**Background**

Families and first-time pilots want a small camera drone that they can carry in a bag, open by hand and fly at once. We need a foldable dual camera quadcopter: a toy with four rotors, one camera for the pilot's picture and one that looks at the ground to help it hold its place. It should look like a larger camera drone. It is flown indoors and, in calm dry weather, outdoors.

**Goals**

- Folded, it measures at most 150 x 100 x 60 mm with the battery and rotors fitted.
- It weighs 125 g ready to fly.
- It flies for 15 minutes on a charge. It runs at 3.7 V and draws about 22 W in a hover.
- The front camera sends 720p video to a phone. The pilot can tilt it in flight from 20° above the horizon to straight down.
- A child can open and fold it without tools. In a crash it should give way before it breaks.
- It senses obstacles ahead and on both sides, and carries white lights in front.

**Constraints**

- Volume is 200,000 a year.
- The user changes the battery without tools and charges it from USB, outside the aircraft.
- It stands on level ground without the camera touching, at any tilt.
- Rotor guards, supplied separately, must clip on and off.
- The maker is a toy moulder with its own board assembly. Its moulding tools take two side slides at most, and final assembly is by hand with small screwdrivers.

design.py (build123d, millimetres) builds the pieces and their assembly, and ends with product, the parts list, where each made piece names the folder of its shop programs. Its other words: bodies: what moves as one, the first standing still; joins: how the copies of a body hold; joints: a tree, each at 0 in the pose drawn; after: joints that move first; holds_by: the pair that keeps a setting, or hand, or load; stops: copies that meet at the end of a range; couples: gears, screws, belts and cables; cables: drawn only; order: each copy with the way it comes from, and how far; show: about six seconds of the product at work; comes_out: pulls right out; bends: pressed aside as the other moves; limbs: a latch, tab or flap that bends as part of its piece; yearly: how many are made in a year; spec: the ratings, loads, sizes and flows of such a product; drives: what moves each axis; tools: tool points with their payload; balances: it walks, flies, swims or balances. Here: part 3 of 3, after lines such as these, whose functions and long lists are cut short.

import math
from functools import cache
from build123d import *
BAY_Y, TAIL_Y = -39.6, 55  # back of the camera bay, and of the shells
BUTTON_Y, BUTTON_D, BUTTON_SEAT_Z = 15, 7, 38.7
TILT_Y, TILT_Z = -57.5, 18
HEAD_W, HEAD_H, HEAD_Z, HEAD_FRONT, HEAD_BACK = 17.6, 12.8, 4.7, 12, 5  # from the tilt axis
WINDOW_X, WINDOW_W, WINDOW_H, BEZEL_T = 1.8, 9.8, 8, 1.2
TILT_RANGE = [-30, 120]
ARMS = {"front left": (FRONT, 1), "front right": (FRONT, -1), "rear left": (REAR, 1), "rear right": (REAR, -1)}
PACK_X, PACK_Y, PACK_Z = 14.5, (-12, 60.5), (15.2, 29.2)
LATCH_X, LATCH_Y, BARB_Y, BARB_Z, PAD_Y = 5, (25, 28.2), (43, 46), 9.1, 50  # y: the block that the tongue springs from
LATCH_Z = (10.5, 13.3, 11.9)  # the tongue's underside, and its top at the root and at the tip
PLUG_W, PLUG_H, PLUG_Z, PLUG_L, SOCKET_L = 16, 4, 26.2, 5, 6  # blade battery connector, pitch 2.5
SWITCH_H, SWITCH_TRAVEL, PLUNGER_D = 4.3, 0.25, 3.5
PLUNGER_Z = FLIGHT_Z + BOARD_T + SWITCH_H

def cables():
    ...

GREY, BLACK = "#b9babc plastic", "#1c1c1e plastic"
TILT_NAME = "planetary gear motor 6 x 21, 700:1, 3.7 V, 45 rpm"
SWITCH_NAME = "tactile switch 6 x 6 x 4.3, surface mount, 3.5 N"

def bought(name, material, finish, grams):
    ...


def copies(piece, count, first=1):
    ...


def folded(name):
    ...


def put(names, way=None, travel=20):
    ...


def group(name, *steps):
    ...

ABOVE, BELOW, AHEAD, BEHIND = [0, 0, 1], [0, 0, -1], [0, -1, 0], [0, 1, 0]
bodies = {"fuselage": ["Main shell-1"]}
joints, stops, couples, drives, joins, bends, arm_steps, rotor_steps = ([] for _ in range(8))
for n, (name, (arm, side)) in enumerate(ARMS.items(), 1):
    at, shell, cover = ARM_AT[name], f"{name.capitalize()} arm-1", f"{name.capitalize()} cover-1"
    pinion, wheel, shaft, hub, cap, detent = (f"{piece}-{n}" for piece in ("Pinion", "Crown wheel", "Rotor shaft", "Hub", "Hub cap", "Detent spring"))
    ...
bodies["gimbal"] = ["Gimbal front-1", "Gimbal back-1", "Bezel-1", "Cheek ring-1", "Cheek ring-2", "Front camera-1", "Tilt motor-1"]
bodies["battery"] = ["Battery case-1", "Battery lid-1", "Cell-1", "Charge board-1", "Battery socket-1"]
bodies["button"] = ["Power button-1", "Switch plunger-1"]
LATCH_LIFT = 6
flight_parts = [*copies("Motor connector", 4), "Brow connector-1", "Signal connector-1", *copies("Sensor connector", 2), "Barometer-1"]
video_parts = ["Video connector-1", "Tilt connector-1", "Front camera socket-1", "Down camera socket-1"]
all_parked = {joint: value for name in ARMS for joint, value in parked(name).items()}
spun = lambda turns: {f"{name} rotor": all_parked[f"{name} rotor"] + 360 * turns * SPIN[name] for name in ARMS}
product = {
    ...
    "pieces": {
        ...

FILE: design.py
        "Tilt motor shaft": bought(TILT_NAME, "steel", "steel", 0.1),
        "Bush": bought("flanged sintered bush 1.5 x 3 x 2.5, flange 4 x 0.5", "sintered bronze", "bronze", 0.1),
        "Front camera": bought("camera module OV3660, 7 x 7, 720p JPEG, 8-bit DVP, 2.8 V, with 24-way flex", "plastic", "#14201e plastic", 0.5),
        "Down camera": bought("optical-flow camera module GC032A, 6 x 6, VGA, SPI, 2.8 V, with 10-way flex", "plastic", BLACK, 0.3),
        "Infrared sensor": bought("reflective infrared obstacle sensor, 38 kHz, 2.7 to 5.5 V", "plastic", BLACK, 0.15),
        "Cell": bought("lithium polymer pouch cell 102545, 3.7 V, 850 mAh, 25 C, with protection board and thermistor", "lithium polymer", "silver", 22),
        "Battery socket": bought("blade battery socket with ears, 6 ways of 7 A, pitch 2.5, 21 A", "PA6", BLACK, 0.55),
        "Battery plug": bought("blade battery plug with ears, 6 ways of 7 A, pitch 2.5, 21 A", "PA6", BLACK, 0.55),
        "Power switch": bought(SWITCH_NAME, "pa6", BLACK, 0.25),
        "Switch plunger": bought(SWITCH_NAME, "pom", "grey plastic", 0.025),
        "Barometer": bought("barometer chip BMP280, 3 V", "steel", "steel", 0.01),
        "Motor connector": bought("Molex Pico-Lock 2.0 connector, 2 ways, surface mount, 6.5 A", "PA6", BLACK, 0.2),
        "Brow connector": bought("JST SH connector, 7 ways, upright", "PA6", "white plastic", 0.13),
        "Signal connector": bought("JST SH connector, 6 ways, upright", "PA6", "white plastic", 0.12),
        "Sensor connector": bought("JST SH connector, 3 ways, upright", "PA6", "white plastic", 0.08),
        "Video connector": bought("JST SH connector, 6 ways, side entry", "PA6", "white plastic", 0.12),
        "Front camera socket": bought("FPC socket, 24 ways, pitch 0.5", "PA6", "white plastic", 0.2),
        "Down camera socket": bought("FPC socket, 10 ways, pitch 0.5", "PA6", "white plastic", 0.12),
        "Tilt connector": bought("JST SH connector, 2 ways, side entry", "PA6", "white plastic", 0.06),
        **{f"{name} screw": {"bought": "TAPPING 1.4x4", "finish": "nickel"} for name in ("Arm", "Hub", "Brow", "Cheek", "Deck", "Board")},
        "Belly screw": {"bought": "TAPPING 1.4x5", "finish": "nickel"},
        "Pivot screw": {"bought": "TAPPING 1.7x10", "finish": "nickel"},
        **{f"{name} ring": {"bought": "ORING 4x1", "finish": "black rubber"} for name in ("Pivot", "Clutch")},
    },
    "bodies": bodies,
    "joins": [
        *joins,
        *([f"{a}-{k}", b.format(k), "glue"] for k in (1, 2) for a, b in (
            ("Reflector", "Brow-1"), ("Headlight lens", "Reflector-{}"), ("Lamp board", "Reflector-{}"), ("Belly insert", "Belly-1"), ("Cheek ring", "Gimbal front-1"))),
        ["Infrared sensor-1", "Brow-1", "glue"], ["Infrared sensor-2", "Top shell-1", "glue"], ["Infrared sensor-3", "Top shell-1", "glue"],
        *([copy, "Gimbal front-1", "glue"] for copy in ("Gimbal back-1", "Bezel-1", "Front camera-1", "Tilt motor-1")),
        ["Down camera-1", "Belly-1", "glue"], ["Clutch drum-1", "Tilt motor shaft-1", "press"], ["Clutch ring-1", "Clutch drum-1", "press"],
        ["Barometer foam-1", "Barometer-1", "glue"],  # its sticky rim is pressed down on the board round the chip and leaves the port open
        *([copy, "Top shell-1", "press"] for copy in copies("Pivot ring", 4)),  # stretched by 5 %, they stay on as the shell is turned over
        *([copy, "Battery case-1", "glue"] for copy in ("Cell-1", "Charge board-1")),  # the cell lies on thin tape
        ["Battery lid-1", "Battery case-1", "weld"],  # ultrasonic; the ridge that melts isn't drawn
        *([copy, "Flight board-1", "solder"] for copy in (*flight_parts, "Power switch-1")),
        *([copy, "Video board-1", "solder"] for copy in video_parts),
    ],
    "joints": [
        *joints,
        {"name": "camera tilt", "type": "hinge", "on": "fuselage", "moves": "gimbal", "at": [0, TILT_Y, TILT_Z], "axis": [1, 0, 0], "range": TILT_RANGE},
        {"name": "battery", "type": "slide", "on": "fuselage", "moves": "battery", "at": [0, PACK_Y[0], PLUG_Z], "axis": BEHIND, "range": [0, TAIL_Y - PACK_Y[0] + 2], "comes_out": True,
         "after": {"latch": LATCH_LIFT}, "holds_by": ["latch", "Main shell-1"]},
        {"name": "power button", "type": "slide", "on": "fuselage", "moves": "button", "at": [0, BUTTON_Y, PLUNGER_Z], "axis": BELOW, "range": [0, SWITCH_TRAVEL],
         "holds_by": ["Switch plunger-1", "Power switch-1"]},
    ],
    "limbs": [{"name": "latch", "of": "Battery case-1", "box": [[-LATCH_X, LATCH_Y[1] + 0.4, 8], [LATCH_X, PACK_Y[1], LATCH_Z[1] + 0.5]], "at": [0, LATCH_Y[1] + 0.4, sum(LATCH_Z[:2]) / 2], "axis": [1, 0, 0], "range": [0, LATCH_LIFT]}],
    "stops": [*stops, {"joint": "battery", "at": 0, "between": ["Battery case-1", "Main shell-1"]},
              *({"joint": "camera tilt", "at": end, "between": ["Gimbal back-1", rib]} for end, rib in zip(TILT_RANGE, ("Belly-1", "Right cheek cap-1")))],
    "couples": couples,
    "bends": bends,
    "drives": [*drives, {"joint": "camera tilt", "by": ["Tilt motor-1", "Tilt motor shaft-1"], "rated": 0.012, "peak": 0.02, "speed": 60}],  # run in pulses; its clutch slips at the peak
    "tools": [{"on": "Gimbal front-1", "at": [WINDOW_X, TILT_Y - HEAD_FRONT, TILT_Z + HEAD_Z], "payload_kg": 0}],  # the camera is its only load
    "balances": True,
    "cables": cables(),
    "order": [
        put("Main shell-1"),
        *(group(f"lamp {k}", put(f"Reflector-{k}"), put(f"Headlight lens-{k}", BEHIND, 5), put(f"Lamp board-{k}", BEHIND, 5)) for k in (1, 2)),
        group("brow", put("Brow-1"), put("@lamp 1", AHEAD, 10), put("@lamp 2", AHEAD, 10), put("Infrared sensor-1", BEHIND, 8)),
        put("@brow", AHEAD, 12), put(copies("Brow screw", 2), BELOW, 10),
        group("gimbal", put("Gimbal front-1"), put("Bezel-1", AHEAD, 5), put("Front camera-1", BEHIND, 14), put(["Tilt motor-1", "Tilt motor shaft-1"], BEHIND, 8), put("Gimbal back-1", BEHIND, 10),
              put("Cheek ring-1", [1, 0, 0], 10), put("Cheek ring-2", [-1, 0, 0], 10), put("Clutch drum-1", [1, 0, 0], 5), put("Clutch ring-1", [1, 0, 0], 5)),
        group("video board", put("Video board-1"), put(video_parts, ABOVE, 5)),
        group("belly", put("Belly-1"), put(copies("Belly insert", 2), BELOW, 5), put("Down camera-1", ABOVE, 15), put("@video board", ABOVE, 15), put("@gimbal", ABOVE, 20),
              put(["Left cheek cap-1", "Right cheek cap-1"], ABOVE, 12), put(copies("Cheek screw", 2), ABOVE, 12)),
        put("@belly", BELOW, 30), put(copies("Belly screw", 4), ABOVE, 35),
        group("flight board", put("Flight board-1"), put(flight_parts, ABOVE, 8), put(["Power switch-1", "Switch plunger-1"], ABOVE, 8), put("Barometer foam-1", ABOVE, 8)),
        group("deck", put("Deck-1"), put("@flight board", ABOVE, 15), put(copies("Board screw", 4), ABOVE, 14)),
        put(["Detent spring-3", "Detent spring-4", "Battery plug-1"], ABOVE, 25),  # the plug comes soldered to the flight board, its leads in the deck's open window
        put("@deck", ABOVE, 20), put(copies("Deck screw", 2), ABOVE, 16), put(["Detent spring-1", "Detent spring-2"], ABOVE, 10),
        *arm_steps, *(put(f"@{name} arm", ABOVE, 45) for name in ARMS),
        put("Power button-1", ABOVE, 10),
        group("top", put("Top shell-1"), put("Infrared sensor-2", [-1, 0, 0], 6), put("Infrared sensor-3", [1, 0, 0], 6), put(copies("Pivot ring", 4), BELOW, 8)),
        put("@top", ABOVE, 45), put(copies("Pivot screw", 4), BELOW, 10),
        *rotor_steps,
        group("battery", put("Battery case-1"), put(["Cell-1", "Charge board-1", "Battery socket-1"], ABOVE, 15), put("Battery lid-1", ABOVE, 6)),
        put("@battery", BEHIND, 72),
    ],
    "show": [
        {"move": {"power button": SWITCH_TRAVEL}, "seconds": 0.2},
        {"move": {"power button": 0}, "light": True, "seconds": 0.2},
        {"move": spun(5) | {"camera tilt": 90}, "seconds": 1.8, "steady": True},
        {"move": spun(10) | {"camera tilt": 0}, "seconds": 1.8, "steady": True},
        {"move": {joint: value for joint, value in all_parked.items() if "blade" in joint}, "seconds": 0.6},
        {"move": folded("rear left") | folded("rear right"), "seconds": 0.9},
        {"move": folded("front left") | folded("front right"), "seconds": 0.9},
    ],
    "spec": {"grams": 125, "volts": 3.7, "watts": 22, "run_hours": 0.25},
}
